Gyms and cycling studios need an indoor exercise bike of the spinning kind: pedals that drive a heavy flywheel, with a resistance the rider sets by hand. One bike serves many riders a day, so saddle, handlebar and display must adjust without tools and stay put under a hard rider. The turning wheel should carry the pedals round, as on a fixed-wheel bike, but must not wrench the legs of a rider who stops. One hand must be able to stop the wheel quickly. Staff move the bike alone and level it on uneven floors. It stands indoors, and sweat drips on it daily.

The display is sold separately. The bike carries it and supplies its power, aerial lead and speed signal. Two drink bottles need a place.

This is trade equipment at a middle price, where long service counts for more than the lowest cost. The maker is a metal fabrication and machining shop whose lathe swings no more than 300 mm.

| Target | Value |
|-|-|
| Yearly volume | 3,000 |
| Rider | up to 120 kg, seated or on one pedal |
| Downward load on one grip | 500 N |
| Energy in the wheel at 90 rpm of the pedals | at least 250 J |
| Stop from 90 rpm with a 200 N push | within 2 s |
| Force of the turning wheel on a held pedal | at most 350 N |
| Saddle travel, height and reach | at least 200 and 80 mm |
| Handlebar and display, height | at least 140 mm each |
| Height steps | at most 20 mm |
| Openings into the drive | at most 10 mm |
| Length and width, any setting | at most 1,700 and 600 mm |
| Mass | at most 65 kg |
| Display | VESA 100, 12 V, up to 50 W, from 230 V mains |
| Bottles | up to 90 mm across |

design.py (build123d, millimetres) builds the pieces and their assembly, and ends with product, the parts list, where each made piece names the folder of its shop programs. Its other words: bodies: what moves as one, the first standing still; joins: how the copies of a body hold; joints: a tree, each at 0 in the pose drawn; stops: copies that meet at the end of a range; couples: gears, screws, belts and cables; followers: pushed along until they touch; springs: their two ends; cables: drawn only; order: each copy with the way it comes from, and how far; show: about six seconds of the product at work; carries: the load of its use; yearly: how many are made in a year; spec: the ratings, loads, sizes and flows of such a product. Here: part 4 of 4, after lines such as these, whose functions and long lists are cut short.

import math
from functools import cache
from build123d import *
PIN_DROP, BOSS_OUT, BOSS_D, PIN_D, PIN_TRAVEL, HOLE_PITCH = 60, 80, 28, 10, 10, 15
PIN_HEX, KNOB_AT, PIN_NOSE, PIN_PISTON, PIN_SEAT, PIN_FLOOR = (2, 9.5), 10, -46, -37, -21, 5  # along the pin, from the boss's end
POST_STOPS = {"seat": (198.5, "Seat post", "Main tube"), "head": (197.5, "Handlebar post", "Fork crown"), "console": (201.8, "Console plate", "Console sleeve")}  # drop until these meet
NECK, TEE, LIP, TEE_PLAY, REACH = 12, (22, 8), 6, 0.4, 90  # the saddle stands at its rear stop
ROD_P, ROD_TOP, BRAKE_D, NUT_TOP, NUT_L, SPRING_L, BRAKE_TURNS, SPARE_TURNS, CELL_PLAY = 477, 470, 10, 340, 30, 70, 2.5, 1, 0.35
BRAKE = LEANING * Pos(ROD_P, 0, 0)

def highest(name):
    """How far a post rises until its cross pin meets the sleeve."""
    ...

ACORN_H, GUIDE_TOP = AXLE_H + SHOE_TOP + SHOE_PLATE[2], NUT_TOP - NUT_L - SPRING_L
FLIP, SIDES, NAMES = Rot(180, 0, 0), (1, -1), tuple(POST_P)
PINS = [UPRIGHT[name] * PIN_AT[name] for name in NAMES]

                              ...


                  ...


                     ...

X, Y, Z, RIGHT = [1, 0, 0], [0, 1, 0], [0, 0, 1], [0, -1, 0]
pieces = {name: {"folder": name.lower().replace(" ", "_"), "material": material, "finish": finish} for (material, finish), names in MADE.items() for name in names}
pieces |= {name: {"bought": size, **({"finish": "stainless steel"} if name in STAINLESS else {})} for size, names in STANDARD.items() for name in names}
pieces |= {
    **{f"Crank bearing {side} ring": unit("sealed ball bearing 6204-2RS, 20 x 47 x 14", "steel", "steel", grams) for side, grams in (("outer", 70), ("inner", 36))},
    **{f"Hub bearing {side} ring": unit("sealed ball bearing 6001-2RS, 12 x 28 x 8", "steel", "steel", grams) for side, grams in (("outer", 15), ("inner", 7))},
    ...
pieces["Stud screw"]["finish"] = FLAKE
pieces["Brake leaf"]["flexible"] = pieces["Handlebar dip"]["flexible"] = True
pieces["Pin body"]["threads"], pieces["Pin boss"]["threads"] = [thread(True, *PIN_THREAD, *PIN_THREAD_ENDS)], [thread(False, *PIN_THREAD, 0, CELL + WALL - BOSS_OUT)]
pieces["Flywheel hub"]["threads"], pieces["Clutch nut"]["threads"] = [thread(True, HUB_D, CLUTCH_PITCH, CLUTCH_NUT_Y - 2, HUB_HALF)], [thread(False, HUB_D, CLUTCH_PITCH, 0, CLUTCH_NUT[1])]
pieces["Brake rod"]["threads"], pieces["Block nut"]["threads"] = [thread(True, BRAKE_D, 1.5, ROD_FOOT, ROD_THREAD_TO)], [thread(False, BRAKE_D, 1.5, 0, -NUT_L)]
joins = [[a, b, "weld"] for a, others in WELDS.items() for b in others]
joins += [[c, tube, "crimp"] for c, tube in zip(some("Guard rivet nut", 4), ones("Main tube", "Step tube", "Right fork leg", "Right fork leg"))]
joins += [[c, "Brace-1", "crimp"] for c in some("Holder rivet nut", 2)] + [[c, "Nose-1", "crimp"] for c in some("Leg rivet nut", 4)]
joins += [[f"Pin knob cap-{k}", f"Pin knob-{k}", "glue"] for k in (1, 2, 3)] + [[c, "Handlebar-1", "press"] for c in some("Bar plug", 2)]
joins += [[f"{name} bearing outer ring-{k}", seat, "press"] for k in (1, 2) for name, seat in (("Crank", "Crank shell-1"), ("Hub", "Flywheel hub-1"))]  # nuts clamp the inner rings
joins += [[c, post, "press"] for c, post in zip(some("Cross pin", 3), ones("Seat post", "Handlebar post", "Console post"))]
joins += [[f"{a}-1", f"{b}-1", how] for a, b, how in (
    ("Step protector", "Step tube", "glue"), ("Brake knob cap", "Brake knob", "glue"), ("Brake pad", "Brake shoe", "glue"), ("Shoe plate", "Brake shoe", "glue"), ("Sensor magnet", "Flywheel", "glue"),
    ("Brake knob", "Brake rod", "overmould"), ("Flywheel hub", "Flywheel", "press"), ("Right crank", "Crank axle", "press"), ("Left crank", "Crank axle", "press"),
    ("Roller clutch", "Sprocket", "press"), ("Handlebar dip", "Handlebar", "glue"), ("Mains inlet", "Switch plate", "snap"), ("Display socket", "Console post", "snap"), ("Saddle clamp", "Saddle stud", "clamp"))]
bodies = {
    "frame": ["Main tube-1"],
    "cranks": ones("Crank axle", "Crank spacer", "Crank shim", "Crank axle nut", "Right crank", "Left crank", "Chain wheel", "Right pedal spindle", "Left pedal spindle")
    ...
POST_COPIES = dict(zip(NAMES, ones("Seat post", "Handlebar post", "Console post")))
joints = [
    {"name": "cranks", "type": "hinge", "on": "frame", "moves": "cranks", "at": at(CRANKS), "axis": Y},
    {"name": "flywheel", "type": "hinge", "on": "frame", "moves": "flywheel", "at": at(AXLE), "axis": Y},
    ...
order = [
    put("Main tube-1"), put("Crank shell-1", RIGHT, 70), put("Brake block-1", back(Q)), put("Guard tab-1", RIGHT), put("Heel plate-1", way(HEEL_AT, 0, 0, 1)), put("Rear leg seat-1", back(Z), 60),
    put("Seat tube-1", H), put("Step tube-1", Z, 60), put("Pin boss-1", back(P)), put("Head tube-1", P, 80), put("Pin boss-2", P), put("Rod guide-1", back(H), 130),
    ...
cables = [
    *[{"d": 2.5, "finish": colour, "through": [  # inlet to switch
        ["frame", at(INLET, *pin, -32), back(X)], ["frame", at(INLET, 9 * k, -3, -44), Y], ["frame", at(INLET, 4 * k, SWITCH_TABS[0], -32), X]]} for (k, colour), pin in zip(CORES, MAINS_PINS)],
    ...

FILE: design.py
product = {
    "name": "Indoor exercise bike", "yearly": 3000, "pieces": pieces, "bodies": bodies, "joins": joins, "joints": joints, "order": order, "cables": cables,
    "couples": [{"follows": "flywheel", "drive": "cranks", "between": ["Sprocket-1", "Chain wheel-1"], "belt": "Chain-1"}],
    "followers": [{"joint": "shoe", "between": ["Shoe plate-1", "Acorn nut-1"], "toward": -1}],
    "stops": [*[{"joint": f"{name} pin", "at": end, "between": [f"{piece}-{k}", f"Pin body-{k}"]} for k, name in enumerate(NAMES, 1) for end, piece in ((0, "Pin knob"), (PIN_TRAVEL, "Pull pin"))],
              *[{"joint": f"{name} clamp", "at": 0, "between": [f"Pin body-{k}", POST_COPIES[name]]} for k, name in enumerate(NAMES, 1)],
              *[{"joint": f"{name} height", "at": -drop, "between": ones(*pair)} for name, (drop, *pair) in POST_STOPS.items()],
              *[{"joint": f"{name} height", "at": highest(name), "between": [f"Cross pin-{k}", f"{name.capitalize()} sleeve-1"]} for k, name in enumerate(NAMES, 1)],
              *[{"joint": "reach", "at": end, "between": ["Upper rail-1", "Stop screw-1"]} for end in (0, REACH)],
              {"joint": "quick stop", "at": 0, "between": ["Block nut-1", "Brake stop-1"]}, {"joint": "resistance", "at": -360 * SPARE_TURNS, "between": ["Brake lock nut-1", "Rod guide-1"]}],
    "springs": [*[{"copy": f"Pin spring-{k}", "from": [f"{name} pin", at(place, z=PIN_SEAT)], "to": [f"{name} pin body", at(place, z=PIN_FLOOR)]} for k, (name, place) in enumerate(zip(NAMES, PINS), 1)],
                {"copy": "Brake spring-1", "from": ["frame", at(BRAKE, z=GUIDE_TOP)], "to": ["block nut", at(BRAKE, z=NUT_TOP - NUT_L)]}],
    "carries": [{"on": ["Saddle-1"], "newtons": 1350}],
    "show": [{"move": {"seat clamp": -360}, "seconds": 0.5}, {"move": {"seat pin": PIN_TRAVEL}, "seconds": 0.2}, {"move": {"seat height": -10 * HOLE_PITCH}, "seconds": 0.8},
             {"move": {"seat pin": 0}, "seconds": 0.2}, {"move": {"seat clamp": 0}, "seconds": 0.5},
             {"move": {"cranks": 720, "right pedal": -720, "left pedal": -720}, "seconds": 2.2, "steady": True},
             {"move": {"cranks": 1080, "right pedal": -1080, "left pedal": -1080, "resistance": 360 * BRAKE_TURNS}, "seconds": 1.8}],
    "spec": {"volts": 230, "watts": 60, "mates": [["Console plate-1", "VESA 100"]], "loads": [{"on": "Handlebar-1", "newtons": 500, "way": back(Z)}, {"on": "Right pedal-1", "newtons": 1350, "way": back(Z)}]}}
